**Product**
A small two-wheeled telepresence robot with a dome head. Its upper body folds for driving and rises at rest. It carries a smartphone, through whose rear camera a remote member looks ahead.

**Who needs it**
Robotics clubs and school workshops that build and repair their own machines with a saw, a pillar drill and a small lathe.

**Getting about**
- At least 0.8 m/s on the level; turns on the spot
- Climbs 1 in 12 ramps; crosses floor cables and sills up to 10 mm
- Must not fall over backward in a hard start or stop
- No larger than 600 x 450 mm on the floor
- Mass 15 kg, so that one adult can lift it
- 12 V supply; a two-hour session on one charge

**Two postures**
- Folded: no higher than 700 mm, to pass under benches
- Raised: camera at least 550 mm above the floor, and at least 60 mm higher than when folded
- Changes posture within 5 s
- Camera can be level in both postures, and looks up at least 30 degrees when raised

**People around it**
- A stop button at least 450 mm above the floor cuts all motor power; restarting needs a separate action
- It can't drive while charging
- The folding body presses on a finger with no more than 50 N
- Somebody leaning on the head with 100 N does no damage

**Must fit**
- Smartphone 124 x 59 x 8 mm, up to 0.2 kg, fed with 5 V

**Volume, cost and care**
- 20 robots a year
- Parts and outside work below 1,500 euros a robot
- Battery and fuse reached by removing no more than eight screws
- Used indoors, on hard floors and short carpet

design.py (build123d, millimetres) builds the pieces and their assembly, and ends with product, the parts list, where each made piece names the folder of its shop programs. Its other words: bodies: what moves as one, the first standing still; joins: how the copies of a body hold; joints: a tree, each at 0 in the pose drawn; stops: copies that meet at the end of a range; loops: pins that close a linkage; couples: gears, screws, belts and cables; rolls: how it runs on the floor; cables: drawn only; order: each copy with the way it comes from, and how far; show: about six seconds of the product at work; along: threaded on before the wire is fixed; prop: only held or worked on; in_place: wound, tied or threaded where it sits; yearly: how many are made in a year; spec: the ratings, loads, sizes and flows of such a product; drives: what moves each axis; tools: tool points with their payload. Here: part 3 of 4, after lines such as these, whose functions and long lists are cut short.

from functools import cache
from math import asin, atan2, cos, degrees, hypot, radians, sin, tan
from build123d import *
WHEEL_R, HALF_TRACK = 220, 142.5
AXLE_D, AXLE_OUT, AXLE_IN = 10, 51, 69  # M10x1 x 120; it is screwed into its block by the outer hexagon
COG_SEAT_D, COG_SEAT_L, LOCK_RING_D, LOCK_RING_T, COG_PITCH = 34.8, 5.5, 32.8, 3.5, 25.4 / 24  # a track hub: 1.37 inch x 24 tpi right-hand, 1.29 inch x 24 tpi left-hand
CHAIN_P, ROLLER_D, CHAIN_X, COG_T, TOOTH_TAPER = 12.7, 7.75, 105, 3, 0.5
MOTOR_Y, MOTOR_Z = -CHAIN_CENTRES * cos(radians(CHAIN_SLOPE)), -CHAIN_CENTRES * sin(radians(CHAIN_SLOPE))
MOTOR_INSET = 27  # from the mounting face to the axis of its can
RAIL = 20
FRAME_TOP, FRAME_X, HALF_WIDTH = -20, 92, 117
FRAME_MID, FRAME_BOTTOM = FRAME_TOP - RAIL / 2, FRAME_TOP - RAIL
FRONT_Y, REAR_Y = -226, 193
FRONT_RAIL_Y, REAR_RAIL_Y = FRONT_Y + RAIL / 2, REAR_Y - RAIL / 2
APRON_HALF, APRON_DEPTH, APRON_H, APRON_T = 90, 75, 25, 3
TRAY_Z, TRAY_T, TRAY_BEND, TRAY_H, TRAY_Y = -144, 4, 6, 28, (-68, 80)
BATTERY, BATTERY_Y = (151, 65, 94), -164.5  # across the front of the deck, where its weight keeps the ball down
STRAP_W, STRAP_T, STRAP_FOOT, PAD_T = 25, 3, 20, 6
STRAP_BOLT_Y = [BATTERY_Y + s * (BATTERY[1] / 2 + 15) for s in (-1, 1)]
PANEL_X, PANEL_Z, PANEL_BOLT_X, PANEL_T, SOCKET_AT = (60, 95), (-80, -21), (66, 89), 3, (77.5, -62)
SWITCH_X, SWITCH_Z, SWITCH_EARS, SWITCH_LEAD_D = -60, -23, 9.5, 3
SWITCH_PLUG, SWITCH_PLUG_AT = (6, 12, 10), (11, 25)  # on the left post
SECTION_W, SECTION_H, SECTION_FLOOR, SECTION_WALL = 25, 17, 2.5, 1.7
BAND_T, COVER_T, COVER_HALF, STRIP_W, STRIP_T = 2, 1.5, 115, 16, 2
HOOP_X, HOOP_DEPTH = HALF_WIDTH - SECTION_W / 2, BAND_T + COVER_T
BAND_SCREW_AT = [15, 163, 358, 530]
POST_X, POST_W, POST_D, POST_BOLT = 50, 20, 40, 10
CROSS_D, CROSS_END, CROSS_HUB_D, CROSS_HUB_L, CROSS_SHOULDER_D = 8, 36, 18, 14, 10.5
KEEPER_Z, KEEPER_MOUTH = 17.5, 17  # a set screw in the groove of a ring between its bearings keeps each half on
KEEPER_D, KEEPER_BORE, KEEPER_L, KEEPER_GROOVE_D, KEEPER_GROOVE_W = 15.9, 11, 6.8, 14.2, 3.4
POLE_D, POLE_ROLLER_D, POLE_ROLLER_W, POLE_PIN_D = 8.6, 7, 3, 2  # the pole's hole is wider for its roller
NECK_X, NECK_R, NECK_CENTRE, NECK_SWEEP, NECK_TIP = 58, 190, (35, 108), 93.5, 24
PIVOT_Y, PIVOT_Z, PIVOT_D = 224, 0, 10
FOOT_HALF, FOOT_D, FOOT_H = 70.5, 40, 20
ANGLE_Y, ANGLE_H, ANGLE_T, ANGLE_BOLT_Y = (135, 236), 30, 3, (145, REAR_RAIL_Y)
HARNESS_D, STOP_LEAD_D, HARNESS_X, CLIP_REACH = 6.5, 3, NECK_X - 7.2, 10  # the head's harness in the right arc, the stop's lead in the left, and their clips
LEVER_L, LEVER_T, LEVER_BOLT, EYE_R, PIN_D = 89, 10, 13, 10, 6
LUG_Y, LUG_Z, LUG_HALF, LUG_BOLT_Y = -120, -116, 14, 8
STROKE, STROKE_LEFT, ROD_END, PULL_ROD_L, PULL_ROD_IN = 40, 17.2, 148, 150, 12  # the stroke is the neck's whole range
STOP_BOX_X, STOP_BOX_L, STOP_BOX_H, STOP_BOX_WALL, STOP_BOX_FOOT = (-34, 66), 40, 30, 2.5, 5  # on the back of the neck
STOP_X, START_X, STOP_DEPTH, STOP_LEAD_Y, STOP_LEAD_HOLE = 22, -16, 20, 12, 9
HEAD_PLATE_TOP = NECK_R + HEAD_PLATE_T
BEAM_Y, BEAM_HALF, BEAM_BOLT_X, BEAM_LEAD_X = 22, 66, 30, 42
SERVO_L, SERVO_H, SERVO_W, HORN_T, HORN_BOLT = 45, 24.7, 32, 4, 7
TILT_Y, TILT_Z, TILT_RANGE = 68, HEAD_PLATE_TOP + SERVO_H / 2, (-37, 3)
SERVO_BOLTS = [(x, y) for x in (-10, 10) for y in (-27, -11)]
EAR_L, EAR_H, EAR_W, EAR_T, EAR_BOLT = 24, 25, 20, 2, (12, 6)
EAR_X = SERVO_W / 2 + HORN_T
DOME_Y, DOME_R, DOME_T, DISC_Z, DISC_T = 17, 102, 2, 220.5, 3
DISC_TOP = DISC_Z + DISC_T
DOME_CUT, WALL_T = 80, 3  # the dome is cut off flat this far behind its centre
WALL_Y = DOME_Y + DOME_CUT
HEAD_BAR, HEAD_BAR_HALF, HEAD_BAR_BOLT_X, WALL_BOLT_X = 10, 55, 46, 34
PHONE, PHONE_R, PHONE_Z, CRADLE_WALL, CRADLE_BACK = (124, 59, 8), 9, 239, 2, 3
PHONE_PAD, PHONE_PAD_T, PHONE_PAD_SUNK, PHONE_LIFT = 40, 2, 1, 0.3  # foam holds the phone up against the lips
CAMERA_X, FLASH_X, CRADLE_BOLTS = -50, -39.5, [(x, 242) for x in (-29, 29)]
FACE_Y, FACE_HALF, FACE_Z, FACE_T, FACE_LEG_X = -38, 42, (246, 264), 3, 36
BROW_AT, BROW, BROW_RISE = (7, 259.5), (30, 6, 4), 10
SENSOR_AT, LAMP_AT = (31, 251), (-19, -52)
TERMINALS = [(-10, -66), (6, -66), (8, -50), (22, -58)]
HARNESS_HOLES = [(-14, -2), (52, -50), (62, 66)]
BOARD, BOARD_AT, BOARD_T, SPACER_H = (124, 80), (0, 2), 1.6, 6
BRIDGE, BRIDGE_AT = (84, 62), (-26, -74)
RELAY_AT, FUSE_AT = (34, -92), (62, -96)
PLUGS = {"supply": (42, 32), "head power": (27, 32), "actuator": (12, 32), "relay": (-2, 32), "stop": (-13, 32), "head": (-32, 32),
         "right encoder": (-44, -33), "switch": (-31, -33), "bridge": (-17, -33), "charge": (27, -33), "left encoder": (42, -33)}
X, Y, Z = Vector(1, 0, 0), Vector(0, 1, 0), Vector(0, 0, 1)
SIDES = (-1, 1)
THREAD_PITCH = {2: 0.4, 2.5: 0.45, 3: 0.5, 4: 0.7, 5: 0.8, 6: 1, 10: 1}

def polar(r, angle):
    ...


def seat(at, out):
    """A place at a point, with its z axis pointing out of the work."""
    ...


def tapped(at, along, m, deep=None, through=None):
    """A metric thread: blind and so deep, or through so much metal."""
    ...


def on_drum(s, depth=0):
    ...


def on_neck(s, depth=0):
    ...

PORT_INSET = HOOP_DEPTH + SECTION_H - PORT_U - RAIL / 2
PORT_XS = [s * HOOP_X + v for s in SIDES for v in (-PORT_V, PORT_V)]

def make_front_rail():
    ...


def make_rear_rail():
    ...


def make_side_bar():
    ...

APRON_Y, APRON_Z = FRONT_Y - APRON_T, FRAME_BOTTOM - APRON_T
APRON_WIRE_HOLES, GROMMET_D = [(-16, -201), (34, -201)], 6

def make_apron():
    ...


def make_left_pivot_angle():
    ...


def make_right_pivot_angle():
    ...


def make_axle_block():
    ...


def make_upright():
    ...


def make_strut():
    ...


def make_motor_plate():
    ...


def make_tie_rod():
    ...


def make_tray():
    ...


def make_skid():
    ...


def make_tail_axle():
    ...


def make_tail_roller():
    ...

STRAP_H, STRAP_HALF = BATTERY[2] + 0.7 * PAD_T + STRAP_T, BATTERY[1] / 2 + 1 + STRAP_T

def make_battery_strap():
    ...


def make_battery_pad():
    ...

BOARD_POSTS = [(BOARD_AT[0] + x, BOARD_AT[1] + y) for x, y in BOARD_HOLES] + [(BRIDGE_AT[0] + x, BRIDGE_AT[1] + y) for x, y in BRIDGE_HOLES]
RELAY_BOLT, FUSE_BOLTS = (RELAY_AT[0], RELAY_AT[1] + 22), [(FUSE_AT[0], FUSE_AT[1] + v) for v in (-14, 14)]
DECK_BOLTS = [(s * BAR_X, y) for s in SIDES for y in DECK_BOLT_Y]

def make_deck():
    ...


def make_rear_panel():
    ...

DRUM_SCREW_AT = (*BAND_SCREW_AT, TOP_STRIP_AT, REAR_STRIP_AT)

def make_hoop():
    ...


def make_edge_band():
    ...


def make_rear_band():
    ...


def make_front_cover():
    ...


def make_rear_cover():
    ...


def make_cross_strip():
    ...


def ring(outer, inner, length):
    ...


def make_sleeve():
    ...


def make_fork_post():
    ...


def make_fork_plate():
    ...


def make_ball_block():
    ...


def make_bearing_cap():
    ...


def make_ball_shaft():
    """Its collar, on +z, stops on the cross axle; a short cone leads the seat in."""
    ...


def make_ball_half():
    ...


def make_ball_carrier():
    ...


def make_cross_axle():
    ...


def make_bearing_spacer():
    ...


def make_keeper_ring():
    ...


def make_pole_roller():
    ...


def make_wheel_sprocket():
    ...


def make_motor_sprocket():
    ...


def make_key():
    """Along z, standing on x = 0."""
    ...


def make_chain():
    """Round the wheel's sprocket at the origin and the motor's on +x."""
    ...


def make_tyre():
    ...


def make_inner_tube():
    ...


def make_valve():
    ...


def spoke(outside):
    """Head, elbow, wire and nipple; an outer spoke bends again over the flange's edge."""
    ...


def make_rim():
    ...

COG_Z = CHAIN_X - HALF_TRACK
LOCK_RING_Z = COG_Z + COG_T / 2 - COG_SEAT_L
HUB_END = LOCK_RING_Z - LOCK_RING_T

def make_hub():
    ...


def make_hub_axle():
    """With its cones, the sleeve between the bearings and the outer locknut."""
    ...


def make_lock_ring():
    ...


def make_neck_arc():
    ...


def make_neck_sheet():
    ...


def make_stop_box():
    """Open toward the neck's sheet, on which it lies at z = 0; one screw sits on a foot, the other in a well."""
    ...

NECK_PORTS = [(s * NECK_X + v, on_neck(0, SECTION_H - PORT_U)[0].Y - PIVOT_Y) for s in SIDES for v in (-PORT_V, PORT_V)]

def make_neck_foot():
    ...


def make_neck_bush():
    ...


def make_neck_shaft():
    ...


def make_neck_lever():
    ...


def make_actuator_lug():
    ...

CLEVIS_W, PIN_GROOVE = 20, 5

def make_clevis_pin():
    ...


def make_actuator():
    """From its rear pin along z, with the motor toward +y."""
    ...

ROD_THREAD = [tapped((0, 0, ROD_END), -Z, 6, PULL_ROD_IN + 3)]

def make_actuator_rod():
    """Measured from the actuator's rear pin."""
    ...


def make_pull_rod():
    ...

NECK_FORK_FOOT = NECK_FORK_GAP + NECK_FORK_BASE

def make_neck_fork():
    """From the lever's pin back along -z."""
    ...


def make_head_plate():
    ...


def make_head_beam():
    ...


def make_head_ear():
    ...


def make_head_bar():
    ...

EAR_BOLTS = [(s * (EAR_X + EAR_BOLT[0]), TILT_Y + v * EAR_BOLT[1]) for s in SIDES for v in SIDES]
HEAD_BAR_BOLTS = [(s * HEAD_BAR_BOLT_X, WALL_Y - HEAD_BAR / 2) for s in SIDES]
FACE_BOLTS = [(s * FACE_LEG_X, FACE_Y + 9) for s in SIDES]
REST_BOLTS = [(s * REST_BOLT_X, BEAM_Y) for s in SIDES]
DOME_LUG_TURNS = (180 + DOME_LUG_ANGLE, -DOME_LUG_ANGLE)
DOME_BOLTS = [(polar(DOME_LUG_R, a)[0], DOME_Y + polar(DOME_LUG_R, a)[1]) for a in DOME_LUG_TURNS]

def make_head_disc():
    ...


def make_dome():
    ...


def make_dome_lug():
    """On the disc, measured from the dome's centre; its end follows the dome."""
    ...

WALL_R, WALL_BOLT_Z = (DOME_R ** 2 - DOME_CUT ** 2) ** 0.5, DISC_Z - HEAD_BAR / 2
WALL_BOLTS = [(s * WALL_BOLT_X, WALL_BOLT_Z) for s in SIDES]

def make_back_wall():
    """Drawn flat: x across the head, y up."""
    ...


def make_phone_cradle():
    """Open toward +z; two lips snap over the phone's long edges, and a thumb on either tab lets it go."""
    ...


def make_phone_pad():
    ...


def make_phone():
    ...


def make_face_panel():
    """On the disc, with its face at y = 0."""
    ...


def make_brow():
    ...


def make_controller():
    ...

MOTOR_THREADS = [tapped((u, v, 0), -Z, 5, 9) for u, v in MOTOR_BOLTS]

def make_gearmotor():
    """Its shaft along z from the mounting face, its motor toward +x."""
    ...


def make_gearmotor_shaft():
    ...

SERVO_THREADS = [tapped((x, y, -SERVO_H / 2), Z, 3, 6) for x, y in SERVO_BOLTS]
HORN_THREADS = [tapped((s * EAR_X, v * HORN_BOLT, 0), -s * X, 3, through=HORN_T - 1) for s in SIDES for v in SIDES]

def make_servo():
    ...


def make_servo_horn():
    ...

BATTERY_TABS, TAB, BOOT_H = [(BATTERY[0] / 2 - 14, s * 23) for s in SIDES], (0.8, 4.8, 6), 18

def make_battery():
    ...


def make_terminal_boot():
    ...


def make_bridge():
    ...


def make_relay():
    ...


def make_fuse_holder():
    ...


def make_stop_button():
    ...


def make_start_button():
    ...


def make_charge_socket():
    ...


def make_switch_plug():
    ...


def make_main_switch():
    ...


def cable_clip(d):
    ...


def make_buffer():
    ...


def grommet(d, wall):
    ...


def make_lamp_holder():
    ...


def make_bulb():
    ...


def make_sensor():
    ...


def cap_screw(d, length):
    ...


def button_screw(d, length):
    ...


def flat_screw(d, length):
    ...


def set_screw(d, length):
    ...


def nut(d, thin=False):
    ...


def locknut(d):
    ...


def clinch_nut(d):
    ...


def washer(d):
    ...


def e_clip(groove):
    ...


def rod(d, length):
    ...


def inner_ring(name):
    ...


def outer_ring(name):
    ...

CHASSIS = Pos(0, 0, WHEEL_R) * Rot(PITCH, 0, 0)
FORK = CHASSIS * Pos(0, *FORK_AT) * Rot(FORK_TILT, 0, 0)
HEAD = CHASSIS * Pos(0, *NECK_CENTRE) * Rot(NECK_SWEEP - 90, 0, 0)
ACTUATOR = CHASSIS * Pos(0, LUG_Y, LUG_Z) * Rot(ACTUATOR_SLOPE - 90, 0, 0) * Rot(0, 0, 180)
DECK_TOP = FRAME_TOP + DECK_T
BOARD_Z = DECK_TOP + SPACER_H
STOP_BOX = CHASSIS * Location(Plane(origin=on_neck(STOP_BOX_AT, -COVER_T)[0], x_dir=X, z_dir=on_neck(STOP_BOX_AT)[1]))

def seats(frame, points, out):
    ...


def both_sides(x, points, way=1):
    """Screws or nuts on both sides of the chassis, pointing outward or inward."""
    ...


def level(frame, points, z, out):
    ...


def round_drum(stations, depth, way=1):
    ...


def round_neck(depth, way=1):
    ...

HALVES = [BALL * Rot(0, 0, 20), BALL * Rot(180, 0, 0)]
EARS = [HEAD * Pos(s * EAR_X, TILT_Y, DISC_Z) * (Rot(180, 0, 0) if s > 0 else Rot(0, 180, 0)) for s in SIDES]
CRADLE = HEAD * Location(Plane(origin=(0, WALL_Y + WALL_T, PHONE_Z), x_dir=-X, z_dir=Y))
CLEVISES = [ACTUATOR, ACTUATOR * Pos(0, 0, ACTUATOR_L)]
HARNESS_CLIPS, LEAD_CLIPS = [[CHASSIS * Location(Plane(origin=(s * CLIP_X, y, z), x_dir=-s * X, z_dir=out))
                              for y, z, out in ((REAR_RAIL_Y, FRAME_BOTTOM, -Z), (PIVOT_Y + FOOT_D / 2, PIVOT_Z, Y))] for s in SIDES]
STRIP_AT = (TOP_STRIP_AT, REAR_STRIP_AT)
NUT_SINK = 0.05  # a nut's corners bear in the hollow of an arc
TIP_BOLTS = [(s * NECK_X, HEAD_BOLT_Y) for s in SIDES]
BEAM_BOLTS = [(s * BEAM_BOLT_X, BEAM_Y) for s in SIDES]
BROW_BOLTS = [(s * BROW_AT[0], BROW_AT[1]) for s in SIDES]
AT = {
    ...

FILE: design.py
    "Keeper screw": [at * seat((0, KEEPER_GROOVE_D / 2 + 10, KEEPER_Z), Y) for at in HALVES],
    # drum
    "Hoop": [CHASSIS * Pos(s * HOOP_X, 0, 0) for s in SIDES],
    "Hoop screw": level(CHASSIS, [(x, y) for y in (FRONT_RAIL_Y + PORT_INSET, REAR_RAIL_Y - PORT_INSET) for x in PORT_XS], FRAME_BOTTOM, -Z),
    "Drum sleeve": round_drum(DRUM_SCREW_AT, HOOP_DEPTH + SECTION_H),
    "Front cover": [CHASSIS], "Rear cover": [CHASSIS],
    "Edge band": [CHASSIS * Pos(s * HOOP_X, 0, 0) for s in SIDES],
    "Rear band": [CHASSIS * Pos(s * HOOP_X, 0, 0) for s in SIDES],
    "Cross strip": [CHASSIS * Location(Plane(origin=on_drum(s)[0], x_dir=X, z_dir=on_drum(s)[1])) for s in STRIP_AT],
    "Band screw": round_drum(BAND_SCREW_AT, 0),
    "Strip screw": round_drum(STRIP_AT, -STRIP_T),
    # neck
    "Neck foot": [CHASSIS * Pos(0, PIVOT_Y, PIVOT_Z)],
    "Neck bush": both_sides(FOOT_HALF, [(PIVOT_Y, PIVOT_Z)]),
    "Neck shaft": [CHASSIS * seat((0, PIVOT_Y, PIVOT_Z), X)],
    "Pivot screw": both_sides(FRAME_X - RAIL + ANGLE_T, [(PIVOT_Y, PIVOT_Z)]),
    "Neck arc": [CHASSIS * Pos(s * NECK_X, 0, 0) for s in SIDES],
    "Foot screw": level(CHASSIS * Pos(0, PIVOT_Y, PIVOT_Z), NECK_PORTS, -FOOT_H / 2, -Z),
    "Neck sleeve": round_neck(SECTION_H) + level(HEAD, TIP_BOLTS, NECK_R - SECTION_H, Z),
    "Neck sheet": [CHASSIS],
    "Neck screw": round_neck(-COVER_T)[:-2],
    "Stop box": [STOP_BOX],
    "Stop box screw": [STOP_BOX * Pos(s * NECK_X, 0, STOP_BOX_FOOT) for s in SIDES],
    "Tip screw": level(HEAD, TIP_BOLTS, HEAD_PLATE_TOP, Z),
    "Neck nut": round_neck(SECTION_H + NUT_SINK, -1)[-2:],
    "Tip nut": level(HEAD, TIP_BOLTS, NECK_R - SECTION_H, -Z),
    "Neck lever": [CHASSIS * Pos(0, PIVOT_Y, PIVOT_Z - LEVER_L) * Location(Plane.YZ)],
    "Lever screw": level(CHASSIS, [(0, PIVOT_Y + s * LEVER_BOLT) for s in SIDES], PIVOT_Z + FOOT_H / 2, Z),
    "Actuator lug": [CHASSIS * Pos(0, LUG_Y, LUG_Z) * Location(Plane.YZ) * Rot(0, 0, 180)],
    "Lug screw": level(CHASSIS, [(0, LUG_Y + s * LUG_BOLT_Y) for s in SIDES], TRAY_Z, -Z),
    "Actuator": [ACTUATOR],
    "Actuator rod": [ACTUATOR],
    "Pull rod": [ACTUATOR * Pos(0, 0, ROD_END - PULL_ROD_IN + PULL_ROD_L)],
    "Rod nut": [ACTUATOR * Pos(0, 0, ROD_END), CLEVISES[1] * Pos(0, 0, -NECK_FORK_FOOT) * Rot(180, 0, 0)],
    "Neck fork": CLEVISES[1:],
    "Neck buffer": [CHASSIS * seat((0, REAR_Y, FRAME_MID), -Y)],
    "Clevis pin": [at * seat((CLEVIS_W / 2, 0, 0), X) for at in CLEVISES],
    "Pin clip": [at * Location(Plane(origin=(-CLEVIS_W / 2 - 0.2, 0, 0), x_dir=-Y, z_dir=-X)) for at in CLEVISES],
    # head
    "Head plate": [HEAD * Pos(0, 0, NECK_R)],
    "Head beam": [HEAD * Pos(0, BEAM_Y, HEAD_PLATE_TOP + RAIL / 2)],
    "Beam grommet": [HEAD * seat((BEAM_LEAD_X, BEAM_Y - RAIL / 2, HEAD_PLATE_TOP + RAIL / 2), Y)],
    "Beam screw": level(HEAD, BEAM_BOLTS, NECK_R, -Z),
    "Servo": [HEAD * Pos(0, TILT_Y, TILT_Z)], "Servo horn": [HEAD * Pos(0, TILT_Y, TILT_Z)],
    "Servo screw": level(HEAD * Pos(0, TILT_Y, 0), SERVO_BOLTS, NECK_R, -Z),
    "Head ear": EARS,
    "Horn screw": [HEAD * seat((s * (EAR_X + EAR_T), TILT_Y + v * HORN_BOLT, TILT_Z), s * X) for s in SIDES for v in SIDES],
    "Head disc": [HEAD * Pos(0, 0, DISC_Z)],
    "Ear screw": level(HEAD, EAR_BOLTS, DISC_TOP, Z),
    "Ear nut": level(HEAD, EAR_BOLTS, DISC_Z - EAR_T, -Z),
    "Head bar": [HEAD * Pos(0, WALL_Y - HEAD_BAR / 2, WALL_BOLT_Z)],
    "Bar screw": level(HEAD, HEAD_BAR_BOLTS, DISC_TOP, Z),
    "Face panel": [HEAD * Pos(0, FACE_Y, DISC_TOP)],
    "Face screw": level(HEAD, FACE_BOLTS, DISC_TOP + 3, Z),
    "Face nut": level(HEAD, FACE_BOLTS, DISC_Z, -Z),
    "Rest screw": level(HEAD, REST_BOLTS, DISC_TOP, Z),
    "Rest nut": level(HEAD, REST_BOLTS, DISC_Z, -Z),
    "Brow": [HEAD * Location(Plane(origin=(x, FACE_Y - BROW[2] / 2, z), x_dir=(x / abs(x) * cos(radians(BROW_RISE)), 0, sin(radians(BROW_RISE))), z_dir=-Y)) for x, z in BROW_BOLTS],
    "Brow screw": seats(HEAD, [(x, FACE_Y - BROW[2], z) for x, z in BROW_BOLTS], -Y),
    "Brow nut": seats(HEAD, [(x, FACE_Y + FACE_T, z) for x, z in BROW_BOLTS], Y),
    "Tilt sensor": [HEAD * Location(Plane(origin=(SENSOR_AT[0], FACE_Y, SENSOR_AT[1]), x_dir=X, z_dir=-Y))],
    "Sensor screw": [HEAD * seat((SENSOR_AT[0], FACE_Y + FACE_T, SENSOR_AT[1]), Y)],
    "Lamp holder": level(HEAD, [LAMP_AT], DISC_TOP, Z),
    "Lamp nut": level(HEAD, [LAMP_AT], DISC_Z, -Z),
    "Bulb": level(HEAD, [LAMP_AT], DISC_TOP + 2, Z),
    "Terminal screw": level(HEAD, TERMINALS, DISC_Z, -Z),
    "Terminal washer": level(HEAD, TERMINALS, DISC_TOP, Z),
    "Terminal nut": level(HEAD, TERMINALS, DISC_TOP + 0.5, Z),
    "Terminal top nut": level(HEAD, TERMINALS, DISC_TOP + 2.9, Z),
    "Dome": [HEAD * Pos(0, DOME_Y, DISC_Z)],
    "Dome lug": [HEAD * Pos(0, DOME_Y, DISC_TOP) * Rot(0, 0, a) for a in DOME_LUG_TURNS],
    "Dome screw": level(HEAD, DOME_BOLTS, DISC_Z, -Z),
    "Back wall": [HEAD * Pos(0, WALL_Y + WALL_T, 0) * Location(Plane.XZ)],
    "Phone cradle": [CRADLE],
    "Cradle screw": [CRADLE * Pos(x, z - PHONE_Z, CRADLE_BACK) for x, z in CRADLE_BOLTS],
    "Cradle nut": seats(HEAD, [(x, WALL_Y, z) for x, z in CRADLE_BOLTS], -Y),
    "Hood screw": [CRADLE * Pos(x, z - PHONE_Z, CRADLE_BACK) for x, z in WALL_BOLTS],
    "Phone pad": [CRADLE * Pos(0, 0, CRADLE_BACK - PHONE_PAD_SUNK)],
    "Phone": [CRADLE * Pos(0, 0, CRADLE_BACK + PHONE_LIFT)],
    # electrics
    "Battery": [CHASSIS * Pos(0, BATTERY_Y, DECK_TOP)],
    "Terminal boot": [CHASSIS * Pos(x, BATTERY_Y + y, DECK_TOP + BATTERY[2]) for x, y in BATTERY_TABS],
    "Battery pad": [CHASSIS * Pos(0, BATTERY_Y, DECK_TOP + STRAP_H - STRAP_T - PAD_T)],
    "Battery strap": [CHASSIS * Pos(0, BATTERY_Y, DECK_TOP)],
    "Strap bolt": level(CHASSIS, [(0, y) for y in STRAP_BOLT_Y], DECK_TOP + STRAP_T, Z),
    "Strap nut": level(CHASSIS, [(0, STRAP_BOLT_Y[1])], FRAME_TOP, -Z),
    "Deck": [CHASSIS * Pos(0, 0, FRAME_TOP)],
    "Deck bolt": level(CHASSIS, DECK_BOLTS, DECK_TOP, Z),
    "Board spacer": level(CHASSIS, BOARD_POSTS, DECK_TOP, Z),
    "Controller": [CHASSIS * Pos(*BOARD_AT, BOARD_Z)],
    "Motor bridge": [CHASSIS * Pos(*BRIDGE_AT, BOARD_Z)],
    "Board screw": level(CHASSIS, BOARD_POSTS, BOARD_Z + BOARD_T, Z),
    "Relay": [CHASSIS * Pos(*RELAY_AT, DECK_TOP)],
    "Fuse holder": [CHASSIS * Pos(*FUSE_AT, DECK_TOP)],
    "Relay screw": level(CHASSIS, [RELAY_BOLT], DECK_TOP + 2, Z) + level(CHASSIS, FUSE_BOLTS, DECK_TOP + 3, Z),
    "Deck nut": level(CHASSIS, [*BOARD_POSTS, RELAY_BOLT, *FUSE_BOLTS], FRAME_TOP, -Z),
    "Rear panel": [CHASSIS * Pos(0, REAR_Y + PANEL_T, 0) * Location(Plane.XZ)],
    "Panel bolt": seats(CHASSIS, [(x, REAR_Y + PANEL_T, FRAME_MID) for x in PANEL_BOLT_X], Y),
    "Stop button": [STOP_BOX * Pos(STOP_X, 0, STOP_BOX_H)],
    "Stop nut": [STOP_BOX * seat((STOP_X, 0, STOP_BOX_H - STOP_BOX_WALL), -Z)],
    "Start button": [STOP_BOX * Pos(START_X, 0, STOP_BOX_H)],
    "Start nut": [STOP_BOX * seat((START_X, 0, STOP_BOX_H - STOP_BOX_WALL), -Z)],
    "Charge socket": [CHASSIS * seat((SOCKET_AT[0], REAR_Y + PANEL_T, SOCKET_AT[1]), Y)],
    "Socket nut": [CHASSIS * seat((SOCKET_AT[0], REAR_Y, SOCKET_AT[1]), -Y)],
    "Cable clip": HARNESS_CLIPS,
    "Lead clip": LEAD_CLIPS,
    "Clip screw": [at * Pos(0, 0, 2.5) for pair in zip(HARNESS_CLIPS, LEAD_CLIPS) for at in pair],
    "Grommet": level(CHASSIS, APRON_WIRE_HOLES, APRON_Z, Z),
    "Main switch": [CHASSIS * Location(Plane(origin=(SWITCH_X, APRON_Y, SWITCH_Z), x_dir=X, z_dir=-Y))],
    "Switch screw": seats(CHASSIS, [(SWITCH_X + s * SWITCH_EARS, APRON_Y - 1, SWITCH_Z) for s in SIDES], -Y),
    "Switch plug": [FORK * Pos(POST_X - (POST_W + SWITCH_PLUG[0]) / 2, *SWITCH_PLUG_AT)],
}


def placed(name, shape):
    return [at * shape for at in AT[name]]


if __name__ == "__main__":
    assembly = Compound(children=[
        *placed("Front rail", make_front_rail()),  # Front rail
        *placed("Rear rail", make_rear_rail()),  # Rear rail
        *placed("Side bar", make_side_bar()),  # Side bar
        *placed("Apron", make_apron()),  # Apron
        *placed("Rail bolt", cap_screw(5, 30)),  # Rail bolt
        *placed("Apron nut", locknut(5)),  # Apron nut
        *placed("Apron screw", cap_screw(5, 16)),  # Apron screw
        *placed("Right pivot angle", make_right_pivot_angle()),  # Right pivot angle
        *placed("Left pivot angle", make_left_pivot_angle()),  # Left pivot angle
        *placed("Angle bolt", cap_screw(5, 30)),  # Angle bolt
        *placed("Angle nut", locknut(5)),  # Angle nut
        *placed("Axle block", make_axle_block()),  # Axle block
        *placed("Block screw", cap_screw(5, 30)),  # Block screw
        *placed("Strut", make_strut()),  # Strut
        *placed("Strut screw", cap_screw(5, 16)),  # Strut screw
        *placed("Upright", make_upright()),  # Upright
        *placed("Upright screw", button_screw(5, 20)),  # Upright screw
        *placed("Tie rod", make_tie_rod()),  # Tie rod
        *placed("Tie screw", cap_screw(5, 16)),  # Tie screw
        *placed("Motor plate", make_motor_plate()),  # Motor plate
        *placed("Plate washer", washer(5)),  # Plate washer
        *placed("Plate screw", cap_screw(5, 20)),  # Plate screw
        *placed("Side bolt", button_screw(5, 35)),  # Side bolt
        *placed("Side nut", locknut(5)),  # Side nut
        *placed("Tray", make_tray()),  # Tray
        *placed("Tray bolt", button_screw(5, 12)),  # Tray bolt
        *placed("Tray nut", clinch_nut(5)),  # Tray nut
        *placed("Skid", make_skid()),  # Skid
        *placed("Skid screw", cap_screw(4, 16)),  # Skid screw
        *placed("Skid rail screw", cap_screw(4, 35)),  # Skid rail screw
        *placed("Tail axle", make_tail_axle()),  # Tail axle
        *placed("Tail roller", make_tail_roller()),  # Tail roller
        *placed("Tail washer", washer(5)),  # Tail washer
        *placed("Tail screw", button_screw(5, 20)),  # Tail screw
        *placed("Gearmotor", make_gearmotor()),  # Gearmotor
        *placed("Gearmotor shaft", make_gearmotor_shaft()),  # Gearmotor shaft
        *placed("Motor screw", button_screw(5, 12)),  # Motor screw
        *placed("Motor bolt", cap_screw(5, 20)),  # Motor bolt
        *placed("Motor nut", locknut(5)),  # Motor nut
        *placed("Key", make_key()),  # Key
        *placed("Motor sprocket", make_motor_sprocket()),  # Motor sprocket
        *placed("Set screw", set_screw(4, 6)),  # Set screw
        *placed("Chain", make_chain()),  # Chain
        *placed("Tyre", make_tyre()),  # Tyre
        *placed("Inner tube", make_inner_tube()),  # Inner tube
        *placed("Valve", make_valve()),  # Valve
        *placed("Rim", make_rim()),  # Rim
        *placed("Hub", make_hub()),  # Hub
        *placed("Outer spoke", spoke(True)),  # Outer spoke
        *placed("Inner spoke", spoke(False)),  # Inner spoke
        *placed("Hub axle", make_hub_axle()),  # Hub axle
        *placed("Hub bearing inner", inner_ring("6000")),  # Hub bearing inner
        *placed("Hub bearing outer", outer_ring("6000")),  # Hub bearing outer
        *placed("Wheel sprocket", make_wheel_sprocket()),  # Wheel sprocket
        *placed("Lock ring", make_lock_ring()),  # Lock ring
        *placed("Fork post", make_fork_post()),  # Fork post
        *placed("Post screw", cap_screw(5, 16)),  # Post screw
        *placed("Fork plate", make_fork_plate()),  # Fork plate
        *placed("Fork washer", washer(5)),  # Fork washer
        *placed("Fork screw", cap_screw(5, 16)),  # Fork screw
        *placed("Ball block", make_ball_block()),  # Ball block
        *placed("Block washer", washer(4)),  # Block washer
        *placed("Ball block screw", cap_screw(4, 25)),  # Ball block screw
        *placed("Bearing cap", make_bearing_cap()),  # Bearing cap
        *placed("Cap screw", cap_screw(2.5, 8)),  # Cap screw
        *placed("Shaft bearing inner", inner_ring("625")),  # Shaft bearing inner
        *placed("Shaft bearing outer", outer_ring("625")),  # Shaft bearing outer
        *placed("Ball shaft", make_ball_shaft()),  # Ball shaft
        *placed("Ball carrier", make_ball_carrier()),  # Ball carrier
        *placed("Cross axle", make_cross_axle()),  # Cross axle
        *placed("Half bearing inner", inner_ring("688")),  # Half bearing inner
        *placed("Half bearing outer", outer_ring("688")),  # Half bearing outer

        *placed("Bearing spacer", make_bearing_spacer()),  # Bearing spacer
        *placed("Axle clip", e_clip(6)),  # Axle clip
        *placed("Pole roller", make_pole_roller()),  # Pole roller
        *placed("Pole pin", rod(POLE_PIN_D, CROSS_D)),  # Pole pin
        *placed("Ball half", make_ball_half()),  # Ball half
        *placed("Keeper ring", make_keeper_ring()),  # Keeper ring
        *placed("Keeper screw", set_screw(3, 10)),  # Keeper screw
        *placed("Hoop", make_hoop()),  # Hoop
        *placed("Hoop screw", cap_screw(4, 30)),  # Hoop screw
        *placed("Drum sleeve", make_sleeve()),  # Drum sleeve
        *placed("Front cover", make_front_cover()),  # Front cover
        *placed("Rear cover", make_rear_cover()),  # Rear cover
        *placed("Edge band", make_edge_band()),  # Edge band
        *placed("Rear band", make_rear_band()),  # Rear band
        *placed("Cross strip", make_cross_strip()),  # Cross strip
        *placed("Band screw", cap_screw(4, 12)),  # Band screw
        *placed("Strip screw", cap_screw(4, 12)),  # Strip screw
        *placed("Neck foot", make_neck_foot()),  # Neck foot
        *placed("Neck bush", make_neck_bush()),  # Neck bush
        *placed("Neck shaft", make_neck_shaft()),  # Neck shaft
        *placed("Pivot screw", cap_screw(6, 16)),  # Pivot screw
        *placed("Neck arc", make_neck_arc()),  # Neck arc
        *placed("Foot screw", cap_screw(4, 30)),  # Foot screw
        *placed("Neck sleeve", make_sleeve()),  # Neck sleeve
        *placed("Neck sheet", make_neck_sheet()),  # Neck sheet
        *placed("Neck screw", button_screw(4, 10)),  # Neck screw
        *placed("Stop box", make_stop_box()),  # Stop box
        *placed("Stop box screw", button_screw(4, 30)),  # Stop box screw
        *placed("Tip screw", button_screw(4, 25)),  # Tip screw
        *placed("Tip nut", nut(4)),  # Tip nut
        *placed("Neck nut", locknut(4)),  # Neck nut
        *placed("Neck lever", make_neck_lever()),  # Neck lever
        *placed("Lever screw", cap_screw(5, 30)),  # Lever screw
        *placed("Actuator lug", make_actuator_lug()),  # Actuator lug
        *placed("Lug screw", cap_screw(5, 12)),  # Lug screw
        *placed("Actuator", make_actuator()),  # Actuator
        *placed("Actuator rod", make_actuator_rod()),  # Actuator rod
        *placed("Pull rod", make_pull_rod()),  # Pull rod
        *placed("Rod nut", nut(6)),  # Rod nut
        *placed("Neck fork", make_neck_fork()),  # Neck fork
        *placed("Neck buffer", make_buffer()),  # Neck buffer
        *placed("Clevis pin", make_clevis_pin()),  # Clevis pin
        *placed("Pin clip", e_clip(5)),  # Pin clip
        *placed("Head plate", make_head_plate()),  # Head plate
        *placed("Head beam", make_head_beam()),  # Head beam
        *placed("Beam screw", button_screw(4, 10)),  # Beam screw
        *placed("Servo", make_servo()),  # Servo
        *placed("Servo horn", make_servo_horn()),  # Servo horn
        *placed("Servo screw", cap_screw(3, 8)),  # Servo screw
        *placed("Head ear", make_head_ear()),  # Head ear
        *placed("Horn screw", cap_screw(3, 5)),  # Horn screw
        *placed("Head disc", make_head_disc()),  # Head disc
        *placed("Ear screw", button_screw(3, 10)),  # Ear screw
        *placed("Ear nut", locknut(3)),  # Ear nut
        *placed("Head bar", make_head_bar()),  # Head bar
        *placed("Bar screw", button_screw(3, 10)),  # Bar screw
        *placed("Face panel", make_face_panel()),  # Face panel
        *placed("Face screw", button_screw(3, 12)),  # Face screw
        *placed("Face nut", locknut(3)),  # Face nut
        *placed("Rest screw", button_screw(3, 8)),  # Rest screw
        *placed("Rest nut", locknut(3)),  # Rest nut
        *placed("Brow", make_brow()),  # Brow
        *placed("Brow screw", button_screw(3, 12)),  # Brow screw
        *placed("Brow nut", locknut(3)),  # Brow nut
        *placed("Tilt sensor", make_sensor()),  # Tilt sensor
        *placed("Sensor screw", button_screw(3, 6)),  # Sensor screw
        *placed("Lamp holder", make_lamp_holder()),  # Lamp holder
        *placed("Lamp nut", nut(10, thin=True)),  # Lamp nut
        *placed("Bulb", make_bulb()),  # Bulb
        *placed("Terminal screw", cap_screw(3, 12)),  # Terminal screw
        *placed("Terminal washer", washer(3)),  # Terminal washer
        *placed("Terminal nut", nut(3)),  # Terminal nut
        *placed("Terminal top nut", nut(3)),  # Terminal top nut
        *placed("Dome", make_dome()),  # Dome
        *placed("Dome lug", make_dome_lug()),  # Dome lug
        *placed("Dome screw", button_screw(3, 10)),  # Dome screw
        *placed("Back wall", make_back_wall()),  # Back wall
        *placed("Phone cradle", make_phone_cradle()),  # Phone cradle
        *placed("Cradle screw", flat_screw(3, 16)),  # Cradle screw
        *placed("Cradle nut", locknut(3)),  # Cradle nut
        *placed("Hood screw", flat_screw(3, 16)),  # Hood screw
        *placed("Phone pad", make_phone_pad()),  # Phone pad
        *placed("Phone", make_phone()),  # Phone
        *placed("Battery", make_battery()),  # Battery
        *placed("Terminal boot", make_terminal_boot()),  # Terminal boot
        *placed("Battery pad", make_battery_pad()),  # Battery pad
        *placed("Battery strap", make_battery_strap()),  # Battery strap
        *placed("Strap bolt", cap_screw(4, 16)),  # Strap bolt
        *placed("Strap nut", clinch_nut(4)),  # Strap nut
        *placed("Deck", make_deck()),  # Deck
        *placed("Deck bolt", cap_screw(4, 10)),  # Deck bolt
        *placed("Board spacer", ring(6, 3.2, SPACER_H)),  # Board spacer
        *placed("Controller", make_controller()),  # Controller
        *placed("Motor bridge", make_bridge()),  # Motor bridge
        *placed("Board screw", cap_screw(3, 16)),  # Board screw
        *placed("Relay", make_relay()),  # Relay
        *placed("Fuse holder", make_fuse_holder()),  # Fuse holder
        *placed("Relay screw", cap_screw(3, 10)),  # Relay screw
        *placed("Deck nut", locknut(3)),  # Deck nut
        *placed("Rear panel", make_rear_panel()),  # Rear panel
        *placed("Panel bolt", button_screw(4, 10)),  # Panel bolt
        *placed("Stop button", make_stop_button()),  # Stop button
        *placed("Stop nut", nut(16, thin=True)),  # Stop nut
        *placed("Start button", make_start_button()),  # Start button
        *placed("Start nut", nut(10, thin=True)),  # Start nut
        *placed("Charge socket", make_charge_socket()),  # Charge socket
        *placed("Socket nut", nut(16, thin=True)),  # Socket nut
        *placed("Cable clip", cable_clip(HARNESS_D)),  # Cable clip
        *placed("Lead clip", cable_clip(STOP_LEAD_D)),  # Lead clip
        *placed("Clip screw", cap_screw(4, 10)),  # Clip screw
        *placed("Grommet", grommet(GROMMET_D, APRON_T)),  # Grommet
        *placed("Beam grommet", grommet(GROMMET_D, RAIL)),  # Beam grommet
        *placed("Main switch", make_main_switch()),  # Main switch
        *placed("Switch screw", cap_screw(2, 3)),  # Switch screw
        *placed("Switch plug", make_switch_plug()),  # Switch plug
    ])

WHEEL = "bicycle wheel 18 inch (40-355) with tyre, 20 spokes, track hub on two 6000 bearings, M10x1 axle"
GEARMOTOR = "worm gear motor 12 V 40 W, 60 rpm, 2.5 Nm, 7 Nm stalled, keyed shaft, with Hall encoder"
NECK_ACTUATOR = "linear actuator 12 V, 2.8 A, 500 N, holding 750 N at rest, 14 mm/s, stroke 40, rod end M6, with limit switches and potentiometer"
SERVO = "bus servo 12 V, 1 Nm, 2.9 Nm and 2.7 A stalled, with horn and idler"


def thread(male, d, pitch, start, end):
    return {"male": male, "d": d, "pitch": pitch, "from": [0, 0, start], "to": [0, 0, end]}


def threads(holes):
    return [{"male": False, "d": h["tap"], "pitch": THREAD_PITCH[h["tap"]], "from": h["at"], "to": h["at"] + h["along"] * (h.get("deep") or h["through"] + 0.9)} for h in holes]


def copies(*names):
    return [f"{name}-{k + 1}" for name in names for k in range(len(AT[name]))]


def share(half, *names):
    """The first or the second half of the copies: right or left, upper or lower."""
    return [c for name in names for c in copies(name)[half * len(AT[name]) // 2:(half + 1) * len(AT[name]) // 2]]


def point(frame, *xyz):
    return (frame * Pos(*xyz)).position


def way(frame, direction):
    return point(frame, direction) - frame.position


def hinge(name, on, at, axis=X, **more):
    return {"name": name, "type": "hinge", "on": on, "moves": name, "at": at, "axis": axis, **more}


def put(name, direction=None, travel=60, only=None):
    """Steps that bring the copies of a piece in: along a direction, or each along its own axis."""
    steps = {}
    for copy, at in zip(copies(name), AT[name]):
        if only is None or copy in only:
            came = direction or way(at, Z)
            steps.setdefault(tuple(round(v, 4) + 0 for v in came), {"put": [], "from": came, "travel": travel})["put"].append(copy)
    return list(steps.values())


def screws(*names, travel=40):
    return [step for name in names for step in put(name, travel=travel)]


def sideways(name, travel=60):
    return [{"put": [copy], "from": s * X, "travel": travel} for s, copy in zip(SIDES, copies(name))]


def sleeves(name, k):
    """The sleeves of the right or the left rim are pressed in from its inner side."""
    return [{"put": [copy], "from": way(at, -Z), "travel": 24} for copy, at in zip(copies(name)[k::2], AT[name][k::2])]


def bearing(name, k, direction, travel):
    return {"put": [f"{name} inner-{k}", f"{name} outer-{k}"], "from": direction, "travel": travel}


def pin_clip(k):
    return {"put": [f"Pin clip-{k + 1}"], "from": way(AT["Pin clip"][k], -X), "travel": 14}


def cable(d, finish, *corners):
    """A cable through (body, point) corners, each rounded to a radius of 3.5 diameters."""
    points = [p for _, p in corners]
    legs = [(b - a).normalized() for a, b in zip(points, points[1:])]
    through = [[corners[0][0], points[0], legs[0]]]
    for (body, p), before, after in zip(corners[1:], legs, legs[1:]):
        turn = radians(before.get_angle(after))
        if turn < radians(12):
            through.append([body, p, (before + after).normalized()])
        else:
            cut = 3.5 * d * tan(turn / 2)
            through += [[body, p - before * cut, before], [body, p + after * cut, after]]
    return {"d": d, "finish": finish, "through": through + [[corners[-1][0], points[-1], legs[-1]]]}


def inside(*points):
    return [("chassis", point(CHASSIS, *p)) for p in points]


def at_head(body, *points):
    return [(body, point(HEAD, *p)) for p in points]


def plug(name, height, shift=0):
    """Down into a plug of the controller."""
    x, y = BOARD_AT[0] + PLUGS[name][0] + shift, BOARD_AT[1] + PLUGS[name][1]
    return inside((x, y, height), (x, y, BOARD_Z + BOARD_T))


def from_tab(x, y, z, height):
    return inside((x, y, z), (x, y, height))


def up_the_neck(side, d, last):
    """From the deck through both clips, with a slack loop under the pivot, and up the trough of an arc."""
    x, y, z = side * HARNESS_X, PIVOT_Y + FOOT_D / 2 + d / 2 + 1.3, FRAME_BOTTOM - d / 2 - 1.3
    return [*inside((x, 140, z), (x, 198, z)), *[("neck", point(CHASSIS, x, *p)) for p in ((y, -60), (y, 15), (NECK_CENTRE[0] + NECK_R - 4, 50))],
            *[("neck", point(CHASSIS, on_neck(s, 4)[0] + X * x)) for s in range(70, int(last), 22)]]


def in_stop_box(*points):
    return [("neck", point(STOP_BOX, *p)) for p in points]


def terminal(k, height=16):
    """Down onto a terminal screw in the dome."""
    return at_head("head", (*TERMINALS[k], DISC_TOP + height), (*TERMINALS[k], DISC_Z + 12))


UP, BACK, HEAD_UP, HEAD_BACK = way(CHASSIS, Z), way(CHASSIS, Y), way(HEAD, Z), way(HEAD, Y)
TURNING = ["Tyre", "Inner tube", "Valve", "Rim", "Outer spoke", "Inner spoke", "Hub", "Hub bearing outer"]
SIDE_NAMES = ("right", "left")
MINUS, PLUS = [(x, BATTERY_Y + y, DECK_TOP + BATTERY[2] + TAB[2]) for x, y in BATTERY_TABS]
RELAY_TABS = [(RELAY_AT[0] + polar(8.5, a)[0], RELAY_AT[1] + polar(8.5, a)[1], DECK_TOP + 35) for a in range(0, 360, 90)]
FUSE_IN, FUSE_OUT = [(FUSE_AT[0], FUSE_AT[1] + v, DECK_TOP + 12) for v in (-10, 10)]
CLAMP_Y, CLAMP_Z = BRIDGE_AT[1] + 24, BOARD_Z + BOARD_T + 13
MOTOR_END = (FRAME_X - MOTOR_INSET, MOTOR_Y + 158, MOTOR_Z)
BREAKOUT, BEAM_Z = (*HARNESS_HOLES[0], DISC_TOP + 3), HEAD_PLATE_TOP + RAIL / 2
PLUG_TOP = [("chassis", point(AT["Switch plug"][0], 0, v, z)) for v in (-3, 3) for z in (SWITCH_PLUG[2] / 2, SWITCH_PLUG[2] / 2 + 8)]
RED, BLACK, GREY, WHITE = "#c0281e plastic", "black rubber", "grey plastic", "white plastic"

product = {
    "name": "BIBOT-mini two-wheeled telepresence robot",
    "yearly": 20,
    "pieces": {
        "Front rail": {"folder": "front_rail", "material": "aluminium 6061-T6", "finish": "aluminium"},
        "Rear rail": {"folder": "rear_rail", "material": "aluminium 6061-T6", "finish": "aluminium"},
        "Side bar": {"folder": "side_bar", "material": "aluminium 6061-T6", "finish": "aluminium"},
        "Apron": {"folder": "apron", "material": "aluminium 6063-T6", "finish": "aluminium"},
        "Rail bolt": {"bought": "ISO4762 M5x30", "finish": "zinc steel"},
        "Apron nut": {"bought": "ISO7040 M5"},
        "Apron screw": {"bought": "ISO4762 M5x16", "finish": "zinc steel"},
        "Right pivot angle": {"folder": "right_pivot_angle", "material": "aluminium 6063-T6", "finish": "aluminium"},
        "Left pivot angle": {"folder": "left_pivot_angle", "material": "aluminium 6063-T6", "finish": "aluminium"},
        "Angle bolt": {"bought": "ISO4762 M5x30", "finish": "zinc steel"},
        "Angle nut": {"bought": "ISO7040 M5"},
        "Axle block": {"folder": "axle_block", "material": "aluminium 6061-T6", "finish": "aluminium"},
        "Block screw": {"bought": "ISO4762 M5x30", "finish": "zinc steel"},
        "Strut": {"folder": "strut", "material": "aluminium 5052-H32", "finish": "aluminium"},
        "Strut screw": {"bought": "ISO4762 M5x16", "finish": "zinc steel"},
        "Upright": {"folder": "upright", "material": "aluminium 6063-T6", "finish": "aluminium"},
        "Upright screw": {"bought": "ISO7380 M5x20", "finish": "zinc steel"},
        "Tie rod": {"folder": "tie_rod", "material": "aluminium 6061-T6", "finish": "aluminium"},
        "Tie screw": {"bought": "ISO4762 M5x16", "finish": "zinc steel"},
        "Motor plate": {"folder": "motor_plate", "material": "aluminium 5052-H32", "finish": "aluminium"},
        "Plate washer": {"bought": "ISO7089 M5"},
        "Plate screw": {"bought": "ISO4762 M5x20", "finish": "zinc steel"},
        "Side bolt": {"bought": "ISO7380 M5x35", "finish": "zinc steel"},
        "Side nut": {"bought": "ISO7040 M5"},
        "Tray": {"folder": "tray", "material": "aluminium 5052-H32", "finish": "aluminium"},
        "Tray bolt": {"bought": "ISO7380 M5x12", "finish": "zinc steel"},
        "Tray nut": {"bought": "CLINCH M5"},
        "Skid": {"folder": "skid", "material": "acetal (POM)", "finish": "black plastic"},
        "Skid screw": {"bought": "ISO4762 M4x16", "finish": "zinc steel"},
        "Skid rail screw": {"bought": "ISO4762 M4x35", "finish": "zinc steel"},
        "Tail axle": {"folder": "tail_axle", "material": "stainless steel 303", "finish": "stainless steel"},
        "Tail roller": {"bought": "polyurethane roller 50 x 38 on a nylon core, plain bore 10.2, 100 kg", "finish": "black plastic", "material": "PA6", "grams": 75},
        "Tail washer": {"bought": "ISO7089 M5"},
        "Tail screw": {"bought": "ISO7380 M5x20", "finish": "zinc steel"},
        "Gearmotor": {"bought": GEARMOTOR, "finish": "zinc steel", "grams": 1150, "threads": threads(MOTOR_THREADS)},
        "Gearmotor shaft": {"bought": GEARMOTOR, "finish": "steel", "grams": 30},
        "Motor screw": {"bought": "ISO7380 M5x12", "finish": "zinc steel"},
        "Motor bolt": {"bought": "ISO4762 M5x20", "finish": "zinc steel"},
        "Motor nut": {"bought": "ISO7040 M5"},
        "Key": {"bought": "parallel key DIN 6885 A 3 x 3 x 12", "finish": "steel", "material": "steel", "grams": 0.8},
        "Motor sprocket": {"folder": "motor_sprocket", "material": "steel C45", "finish": "blackened steel"},
        "Set screw": {"bought": "ISO4026 M4x6"},
        "Chain": {"bought": "bicycle roller chain 1/2 x 1/8 inch, 40 links", "finish": "steel", "material": "steel", "grams": 150},
        "Tyre": {"bought": WHEEL, "finish": "black rubber", "material": "rubber", "grams": 520},
        "Inner tube": {"bought": WHEEL, "finish": "black rubber", "material": "rubber", "grams": 130},
        "Valve": {"bought": WHEEL, "finish": "zinc steel", "grams": 6},
        "Rim": {"bought": WHEEL, "finish": "aluminium", "grams": 330},
        "Hub": {"bought": WHEEL, "finish": "chrome", "grams": 230,
                "threads": [thread(True, COG_SEAT_D, COG_PITCH, COG_Z + COG_T / 2, LOCK_RING_Z + 0.5), thread(True, LOCK_RING_D, COG_PITCH, LOCK_RING_Z, HUB_END)]},
        "Outer spoke": {"bought": WHEEL, "finish": "stainless steel", "grams": 5},
        "Inner spoke": {"bought": WHEEL, "finish": "stainless steel", "grams": 5},
        "Hub axle": {"bought": WHEEL, "finish": "zinc steel", "grams": 125, "threads": [thread(True, AXLE_D, 1, -AXLE_IN, FRAME_X - HALF_TRACK)]},
        "Hub bearing inner": {"bought": WHEEL, "finish": "steel", "grams": 6},
        "Hub bearing outer": {"bought": WHEEL, "finish": "steel", "grams": 13},
        "Wheel sprocket": {"bought": "track sprocket, 16 teeth, 1/2 x 1/8 inch, thread 1.37 inch x 24 tpi", "finish": "blackened steel", "material": "steel", "grams": 60,
                           "threads": [thread(False, COG_SEAT_D, COG_PITCH, COG_T / 2, COG_T / 2 - COG_SEAT_L)]},
        "Lock ring": {"bought": "track lock ring 1.29 inch x 24 tpi, left-hand", "finish": "zinc steel", "grams": 15, "threads": [thread(False, LOCK_RING_D, COG_PITCH, 0, LOCK_RING_T)]},
        "Fork post": {"folder": "fork_post", "material": "aluminium 6061-T6", "finish": "aluminium"},
        "Post screw": {"bought": "ISO4762 M5x16", "finish": "zinc steel"},
        "Fork plate": {"folder": "fork_plate", "material": "acetal (POM)", "finish": "white plastic"},
        "Fork washer": {"bought": "ISO7089 M5"},
        "Fork screw": {"bought": "ISO4762 M5x16", "finish": "zinc steel"},
        "Ball block": {"folder": "ball_block", "material": "aluminium 6061-T6", "finish": "aluminium"},
        "Block washer": {"bought": "ISO7089 M4"},
        "Ball block screw": {"bought": "ISO4762 M4x25", "finish": "zinc steel"},
        "Bearing cap": {"folder": "bearing_cap", "material": "aluminium 5052-H32", "finish": "aluminium"},
        "Cap screw": {"bought": "ISO4762 M2.5x8", "finish": "zinc steel"},
        "Shaft bearing inner": {"bought": "BEARING 625"},
        "Shaft bearing outer": {"bought": "BEARING 625"},
        "Ball shaft": {"folder": "ball_shaft", "material": "alloy steel 42CrMo4", "finish": "blackened steel"},
        "Ball carrier": {"folder": "ball_carrier", "material": "acetal (POM)", "finish": "white plastic"},
        "Cross axle": {"folder": "cross_axle", "material": "stainless steel 303", "finish": "stainless steel"},
        "Half bearing inner": {"bought": "BEARING 688"},
        "Half bearing outer": {"bought": "BEARING 688"},
        "Bearing spacer": {"folder": "bearing_spacer", "material": "brass C360", "finish": "brass"},
        "Axle clip": {"bought": "DIN6799 6"},
        "Pole roller": {"folder": "pole_roller", "material": "brass C360", "finish": "brass"},
        "Pole pin": {"bought": "ISO2338 2x8"},
        "Ball half": {"folder": "ball_half", "material": "acetal (POM)", "finish": "#686868 plastic"},
        "Keeper ring": {"folder": "keeper_ring", "material": "stainless steel 303", "finish": "stainless steel"},
        "Keeper screw": {"bought": "ISO4026 M3x10"},
        "Hoop": {"folder": "hoop", "material": "aluminium 6063-T6", "finish": "aluminium"},
        "Hoop screw": {"bought": "ISO4762 M4x30", "finish": "zinc steel"},
        "Drum sleeve": {"bought": "STANDOFF M4x17"},
        "Front cover": {"folder": "front_cover", "material": "PC", "finish": "white plastic"},
        "Rear cover": {"folder": "rear_cover", "material": "PC", "finish": "white plastic"},
        "Edge band": {"folder": "edge_band", "material": "aluminium 5052-H32", "finish": "aluminium"},
        "Rear band": {"folder": "rear_band", "material": "aluminium 5052-H32", "finish": "aluminium"},
        "Cross strip": {"folder": "cross_strip", "material": "aluminium 6063-T6", "finish": "aluminium"},
        "Band screw": {"bought": "ISO4762 M4x12", "finish": "zinc steel"},
        "Strip screw": {"bought": "ISO4762 M4x12", "finish": "zinc steel"},
        "Neck foot": {"folder": "neck_foot", "material": "aluminium 6061-T6", "finish": "aluminium"},
        "Neck bush": {"folder": "neck_bush", "material": "phosphor bronze", "finish": "bronze"},
        "Neck shaft": {"folder": "neck_shaft", "material": "stainless steel 303", "finish": "stainless steel"},
        "Pivot screw": {"bought": "ISO4762 M6x16", "finish": "zinc steel"},
        "Neck arc": {"folder": "neck_arc", "material": "aluminium 6063-T6", "finish": "aluminium"},
        "Foot screw": {"bought": "ISO4762 M4x30", "finish": "zinc steel"},
        "Neck sleeve": {"bought": "STANDOFF M4x17"},
        "Neck sheet": {"folder": "neck_sheet", "material": "PC", "finish": "white plastic"},
        "Neck screw": {"bought": "ISO7380 M4x10", "finish": "zinc steel"},
        "Stop box": {"folder": "stop_box", "material": "PA12", "finish": "#e8c010 plastic"},
        "Stop box screw": {"bought": "ISO7380 M4x30", "finish": "zinc steel"},
        "Tip screw": {"bought": "ISO7380 M4x25", "finish": "zinc steel"},
        "Tip nut": {"bought": "ISO4032 M4"},
        "Neck nut": {"bought": "ISO10511 M4"},
        "Neck lever": {"folder": "neck_lever", "material": "aluminium 6061-T6", "finish": "aluminium"},
        "Lever screw": {"bought": "ISO4762 M5x30", "finish": "zinc steel"},
        "Actuator lug": {"folder": "actuator_lug", "material": "aluminium 6061-T6", "finish": "aluminium"},
        "Lug screw": {"bought": "ISO4762 M5x12", "finish": "zinc steel"},
        "Actuator": {"bought": NECK_ACTUATOR, "finish": "dark grey paint", "grams": 700},
        "Actuator rod": {"bought": NECK_ACTUATOR, "finish": "aluminium", "grams": 60, "threads": threads(ROD_THREAD)},
        "Pull rod": {"bought": "ROD M6x150"},
        "Rod nut": {"bought": "ISO4032 M6"},
        "Neck fork": {"folder": "neck_fork", "material": "aluminium 6061-T6", "finish": "aluminium"},
        "Neck buffer": {"bought": "FOOT 12x4"},
        "Clevis pin": {"folder": "clevis_pin", "material": "stainless steel 303", "finish": "stainless steel"},
        "Pin clip": {"bought": "DIN6799 5"},
        "Head plate": {"folder": "head_plate", "material": "aluminium 5052-H32", "finish": "aluminium"},
        "Head beam": {"folder": "head_beam", "material": "aluminium 6061-T6", "finish": "aluminium"},
        "Beam screw": {"bought": "ISO7380 M4x10", "finish": "zinc steel"},
        "Servo": {"bought": SERVO, "finish": "black plastic", "grams": 52, "threads": threads(SERVO_THREADS)},
        "Servo horn": {"bought": SERVO, "finish": "aluminium", "grams": 8, "threads": threads(HORN_THREADS)},
        "Servo screw": {"bought": "ISO4762 M3x8", "finish": "zinc steel"},
        "Head ear": {"folder": "head_ear", "material": "aluminium 6063-T6", "finish": "aluminium"},
        "Horn screw": {"bought": "ISO4762 M3x5", "finish": "zinc steel"},
        "Head disc": {"folder": "head_disc", "material": "acrylic", "finish": "white plastic"},
        "Ear screw": {"bought": "ISO7380 M3x10", "finish": "zinc steel"},
        "Ear nut": {"bought": "ISO10511 M3"},
        "Head bar": {"folder": "head_bar", "material": "aluminium 6061-T6", "finish": "aluminium"},
        "Bar screw": {"bought": "ISO7380 M3x10", "finish": "zinc steel"},
        "Face panel": {"folder": "face_panel", "material": "PA12", "finish": "black plastic"},
        "Face screw": {"bought": "ISO7380 M3x12", "finish": "zinc steel"},
        "Face nut": {"bought": "ISO10511 M3"},
        "Rest screw": {"bought": "ISO7380 M3x8", "finish": "zinc steel"},
        "Rest nut": {"bought": "ISO10511 M3"},
        "Brow": {"folder": "brow", "material": "acrylic", "finish": "white plastic"},
        "Brow screw": {"bought": "ISO7380 M3x12", "finish": "zinc steel"},
        "Brow nut": {"bought": "ISO10511 M3"},
        "Tilt sensor": {"bought": "inertial sensor 3.3 V, 6 axes, I2C, potted with lead", "finish": "white plastic", "grams": 4, "threads": threads([tapped((0, 0, 0), Z, 3, 4.5)])},
        "Sensor screw": {"bought": "ISO7380 M3x6", "finish": "zinc steel"},
        "Lamp holder": {"bought": "panel lamp holder E10", "finish": "chrome", "grams": 8, "threads": [thread(True, 10, 1, 0, -12), thread(False, 9, 1.814, 9, 2)]},
        "Lamp nut": {"bought": "ISO4035 M10x1"},
        "Bulb": {"bought": "bulb E10 12 V 2 W", "finish": "clear", "material": "glass", "grams": 4, "threads": [thread(True, 9, 1.814, 7, 0)]},
        "Terminal screw": {"bought": "ISO4762 M3x12", "finish": "zinc steel"},
        "Terminal washer": {"bought": "ISO7089 M3"},
        "Terminal nut": {"bought": "ISO4032 M3"},
        "Terminal top nut": {"bought": "ISO4032 M3"},
        "Dome": {"folder": "dome", "material": "acrylic", "finish": "clear"},
        "Dome lug": {"folder": "dome_lug", "material": "acrylic", "finish": "clear"},
        "Dome screw": {"bought": "ISO7380 M3x10", "finish": "zinc steel"},
        "Back wall": {"folder": "back_wall", "material": "acrylic", "finish": "clear"},
        "Phone cradle": {"folder": "phone_cradle", "material": "PA12", "finish": "black plastic"},
        "Cradle screw": {"bought": "ISO10642 M3x16", "finish": "zinc steel"},
        "Cradle nut": {"bought": "ISO10511 M3"},
        "Hood screw": {"bought": "ISO10642 M3x16", "finish": "zinc steel"},
        "Phone pad": {"folder": "phone_pad", "material": "foam", "finish": "black rubber"},
        "Phone": {"bought": "smartphone 124 x 59 x 8", "finish": "dark grey plastic", "grams": 115, "prop": True},
        "Battery": {"bought": "sealed lead battery 12 V 7 Ah, 151 x 65 x 94", "finish": "black plastic", "grams": 2200},
        "Terminal boot": {"bought": "fully insulated flat receptacle 4.8 x 0.8", "finish": "#2050a0 plastic", "material": "PA6", "grams": 1},
        "Battery pad": {"folder": "battery_pad", "material": "foam", "finish": "black rubber"},
        "Battery strap": {"folder": "battery_strap", "material": "aluminium 5052-H32", "finish": "aluminium"},
        "Strap bolt": {"bought": "ISO4762 M4x16", "finish": "zinc steel"},
        "Strap nut": {"bought": "CLINCH M4"},
        "Deck": {"folder": "deck", "material": "aluminium 5052-H32", "finish": "aluminium"},
        "Deck bolt": {"bought": "ISO4762 M4x10", "finish": "zinc steel"},
        "Board spacer": {"bought": "nylon spacer 6 x 3.2 x 6", "finish": "white plastic", "material": "PA6", "grams": 0.2},
        "Controller": {"folder": "controller", "material": "FR4", "finish": "black plastic"},
        "Motor bridge": {"bought": "dual motor bridge 12 V, 2 x 10 A, 30 A peak", "finish": "black plastic", "grams": 45},
        "Board screw": {"bought": "ISO4762 M3x16", "finish": "zinc steel"},
        "Relay": {"bought": "automotive relay 12 V 30 A with bracket", "finish": "black plastic", "grams": 35},
        "Fuse holder": {"bought": "blade fuse holder with 20 A fuse", "finish": "black plastic", "grams": 15},
        "Relay screw": {"bought": "ISO4762 M3x10", "finish": "zinc steel"},
        "Deck nut": {"bought": "ISO10511 M3"},
        "Rear panel": {"folder": "rear_panel", "material": "aluminium 5052-H32", "finish": "aluminium"},
        "Panel bolt": {"bought": "ISO7380 M4x10", "finish": "zinc steel"},
        "Stop button": {"bought": "latching emergency stop button 16 mm, short body, 1 NC, 3 A", "finish": "#c0281e plastic", "grams": 16, "threads": [thread(True, 16, 1, 0, -10)]},
        "Stop nut": {"bought": "panel nut M16x1", "finish": "black plastic", "grams": 2, "threads": [thread(False, 16, 1, 0, 5)]},
        "Start button": {"bought": "push button 10 mm with guard ring, 1 NO, 1 A", "finish": "#208040 plastic", "grams": 5, "threads": [thread(True, 10, 1, 0, -10)]},
        "Start nut": {"bought": "ISO4035 M10x1"},
        "Charge socket": {"bought": "keyed panel socket GX16, 3 poles, 5 A", "finish": "chrome", "grams": 10, "threads": [thread(True, 16, 1, 0, -10)]},
        "Socket nut": {"bought": "panel nut M16x1", "finish": "black plastic", "grams": 2, "threads": [thread(False, 16, 1, 0, 5)]},
        "Cable clip": {"bought": "nylon P-clip 6.5 for M4", "finish": "black plastic", "material": "PA6", "grams": 0.7},
        "Lead clip": {"bought": "nylon P-clip 3 for M4", "finish": "black plastic", "material": "PA6", "grams": 0.5},
        "Clip screw": {"bought": "ISO4762 M4x10", "finish": "zinc steel"},
        "Grommet": {"bought": "rubber grommet 6 x 3, for a 3 mm panel", "finish": "black rubber", "material": "rubber", "grams": 0.3},
        "Beam grommet": {"bought": "rubber lead-through 6 x 3, 20 long", "finish": "black rubber", "material": "rubber", "grams": 0.6},
        "Main switch": {"bought": "slide switch 12 V 3 A, surface mounting", "finish": "black plastic", "grams": 3},
        "Switch screw": {"bought": "ISO4762 M2x3", "finish": "zinc steel"},
        "Switch plug": {"bought": "plug and socket, 2 poles, 3 A, self-adhesive", "finish": "black plastic", "grams": 1.5},
    },
    "bodies": {
        "chassis": copies("Front rail"),
        **{f"{side} wheel": share(k, *TURNING, "Wheel sprocket", "Lock ring") for k, side in enumerate(SIDE_NAMES)},
        **{f"{side} motor": share(k, "Gearmotor shaft", "Key", "Motor sprocket", "Set screw") for k, side in enumerate(SIDE_NAMES)},
        "neck": copies("Neck foot", "Neck bush", "Neck arc", "Foot screw", "Neck sleeve", "Neck sheet", "Neck screw", "Tip screw", "Tip nut", "Neck nut", "Neck lever", "Lever screw",
                       "Stop box", "Stop box screw", "Stop button", "Stop nut", "Start button", "Start nut", "Head plate", "Head beam", "Beam grommet", "Beam screw", "Servo", "Servo screw")
        + share(1, "Clevis pin", "Pin clip", "Cable clip", "Lead clip", "Clip screw"),
        "actuator": ["Actuator-1", "Clevis pin-1", "Pin clip-1"],
        "actuator rod": copies("Actuator rod", "Pull rod", "Rod nut", "Neck fork"),
        "head": copies("Servo horn", "Head ear", "Horn screw", "Head disc", "Ear screw", "Ear nut", "Head bar", "Bar screw", "Face panel", "Face screw", "Face nut", "Brow", "Brow screw",
                       "Brow nut", "Tilt sensor", "Sensor screw", "Lamp holder", "Lamp nut", "Bulb", "Terminal screw", "Terminal washer", "Terminal nut", "Terminal top nut", "Dome", "Back wall",
                       "Rest screw", "Rest nut", "Dome lug", "Dome screw", "Phone cradle", "Cradle screw", "Cradle nut", "Hood screw", "Phone pad", "Phone"),
        "tail roller": copies("Tail roller"),
        "ball": copies("Ball shaft", "Shaft bearing inner", "Ball carrier", "Cross axle", "Half bearing inner", "Bearing spacer", "Axle clip", "Pole pin"),
        **{f"{name} half": share(k, "Ball half", "Half bearing outer", "Keeper ring", "Keeper screw") for k, name in enumerate(("upper", "lower"))},
        **{f"{name} roller": share(k, "Pole roller") for k, name in enumerate(("upper", "lower"))},
    },
    # Screws in tapped metal, the wheels' axles and plain nuts on metal are set with medium threadlocker, but none that passes through acrylic or polycarbonate
    "joins": [
        *[[nut_, "Tray-1", "press"] for nut_ in copies("Tray nut")],
        ["Strap nut-1", "Deck-1", "press"],
        *[[sleeve, f"{rim}-{k % 2 + 1}", "press"] for name, rim in (("Drum sleeve", "Hoop"), ("Neck sleeve", "Neck arc")) for k, sleeve in enumerate(copies(name))],
        *[[boot, "Battery-1", "press"] for boot in copies("Terminal boot")],
        *[[bush, "Neck foot-1", "press"] for bush in copies("Neck bush")],
        *[[part, "Ball shaft-1", "press"] for part in copies("Shaft bearing inner", "Cross axle")],
        *[[pin, "Cross axle-1", "press"] for pin in copies("Pole pin")],  # a transition fit, m6 in H7; the pole's hole keeps the pin in
        *[[ring_, f"Ball half-{k + 1}", "press"] for k in (0, 1) for ring_ in share(k, "Half bearing outer")],
        *[[clip, "Cross axle-1", "snap"] for clip in copies("Axle clip")],
        *[[clip, pin, "snap"] for clip, pin in zip(copies("Pin clip"), copies("Clevis pin"))],
        *[["Dome-1", part, "glue"] for part in copies("Back wall", "Dome lug")],
        ["Battery pad-1", "Battery strap-1", "glue"], ["Phone pad-1", "Phone cradle-1", "glue"], ["Neck buffer-1", "Rear rail-1", "glue"], ["Switch plug-1", "Fork post-2", "glue"],
        ["Phone-1", "Phone cradle-1", "snap"],
    ],
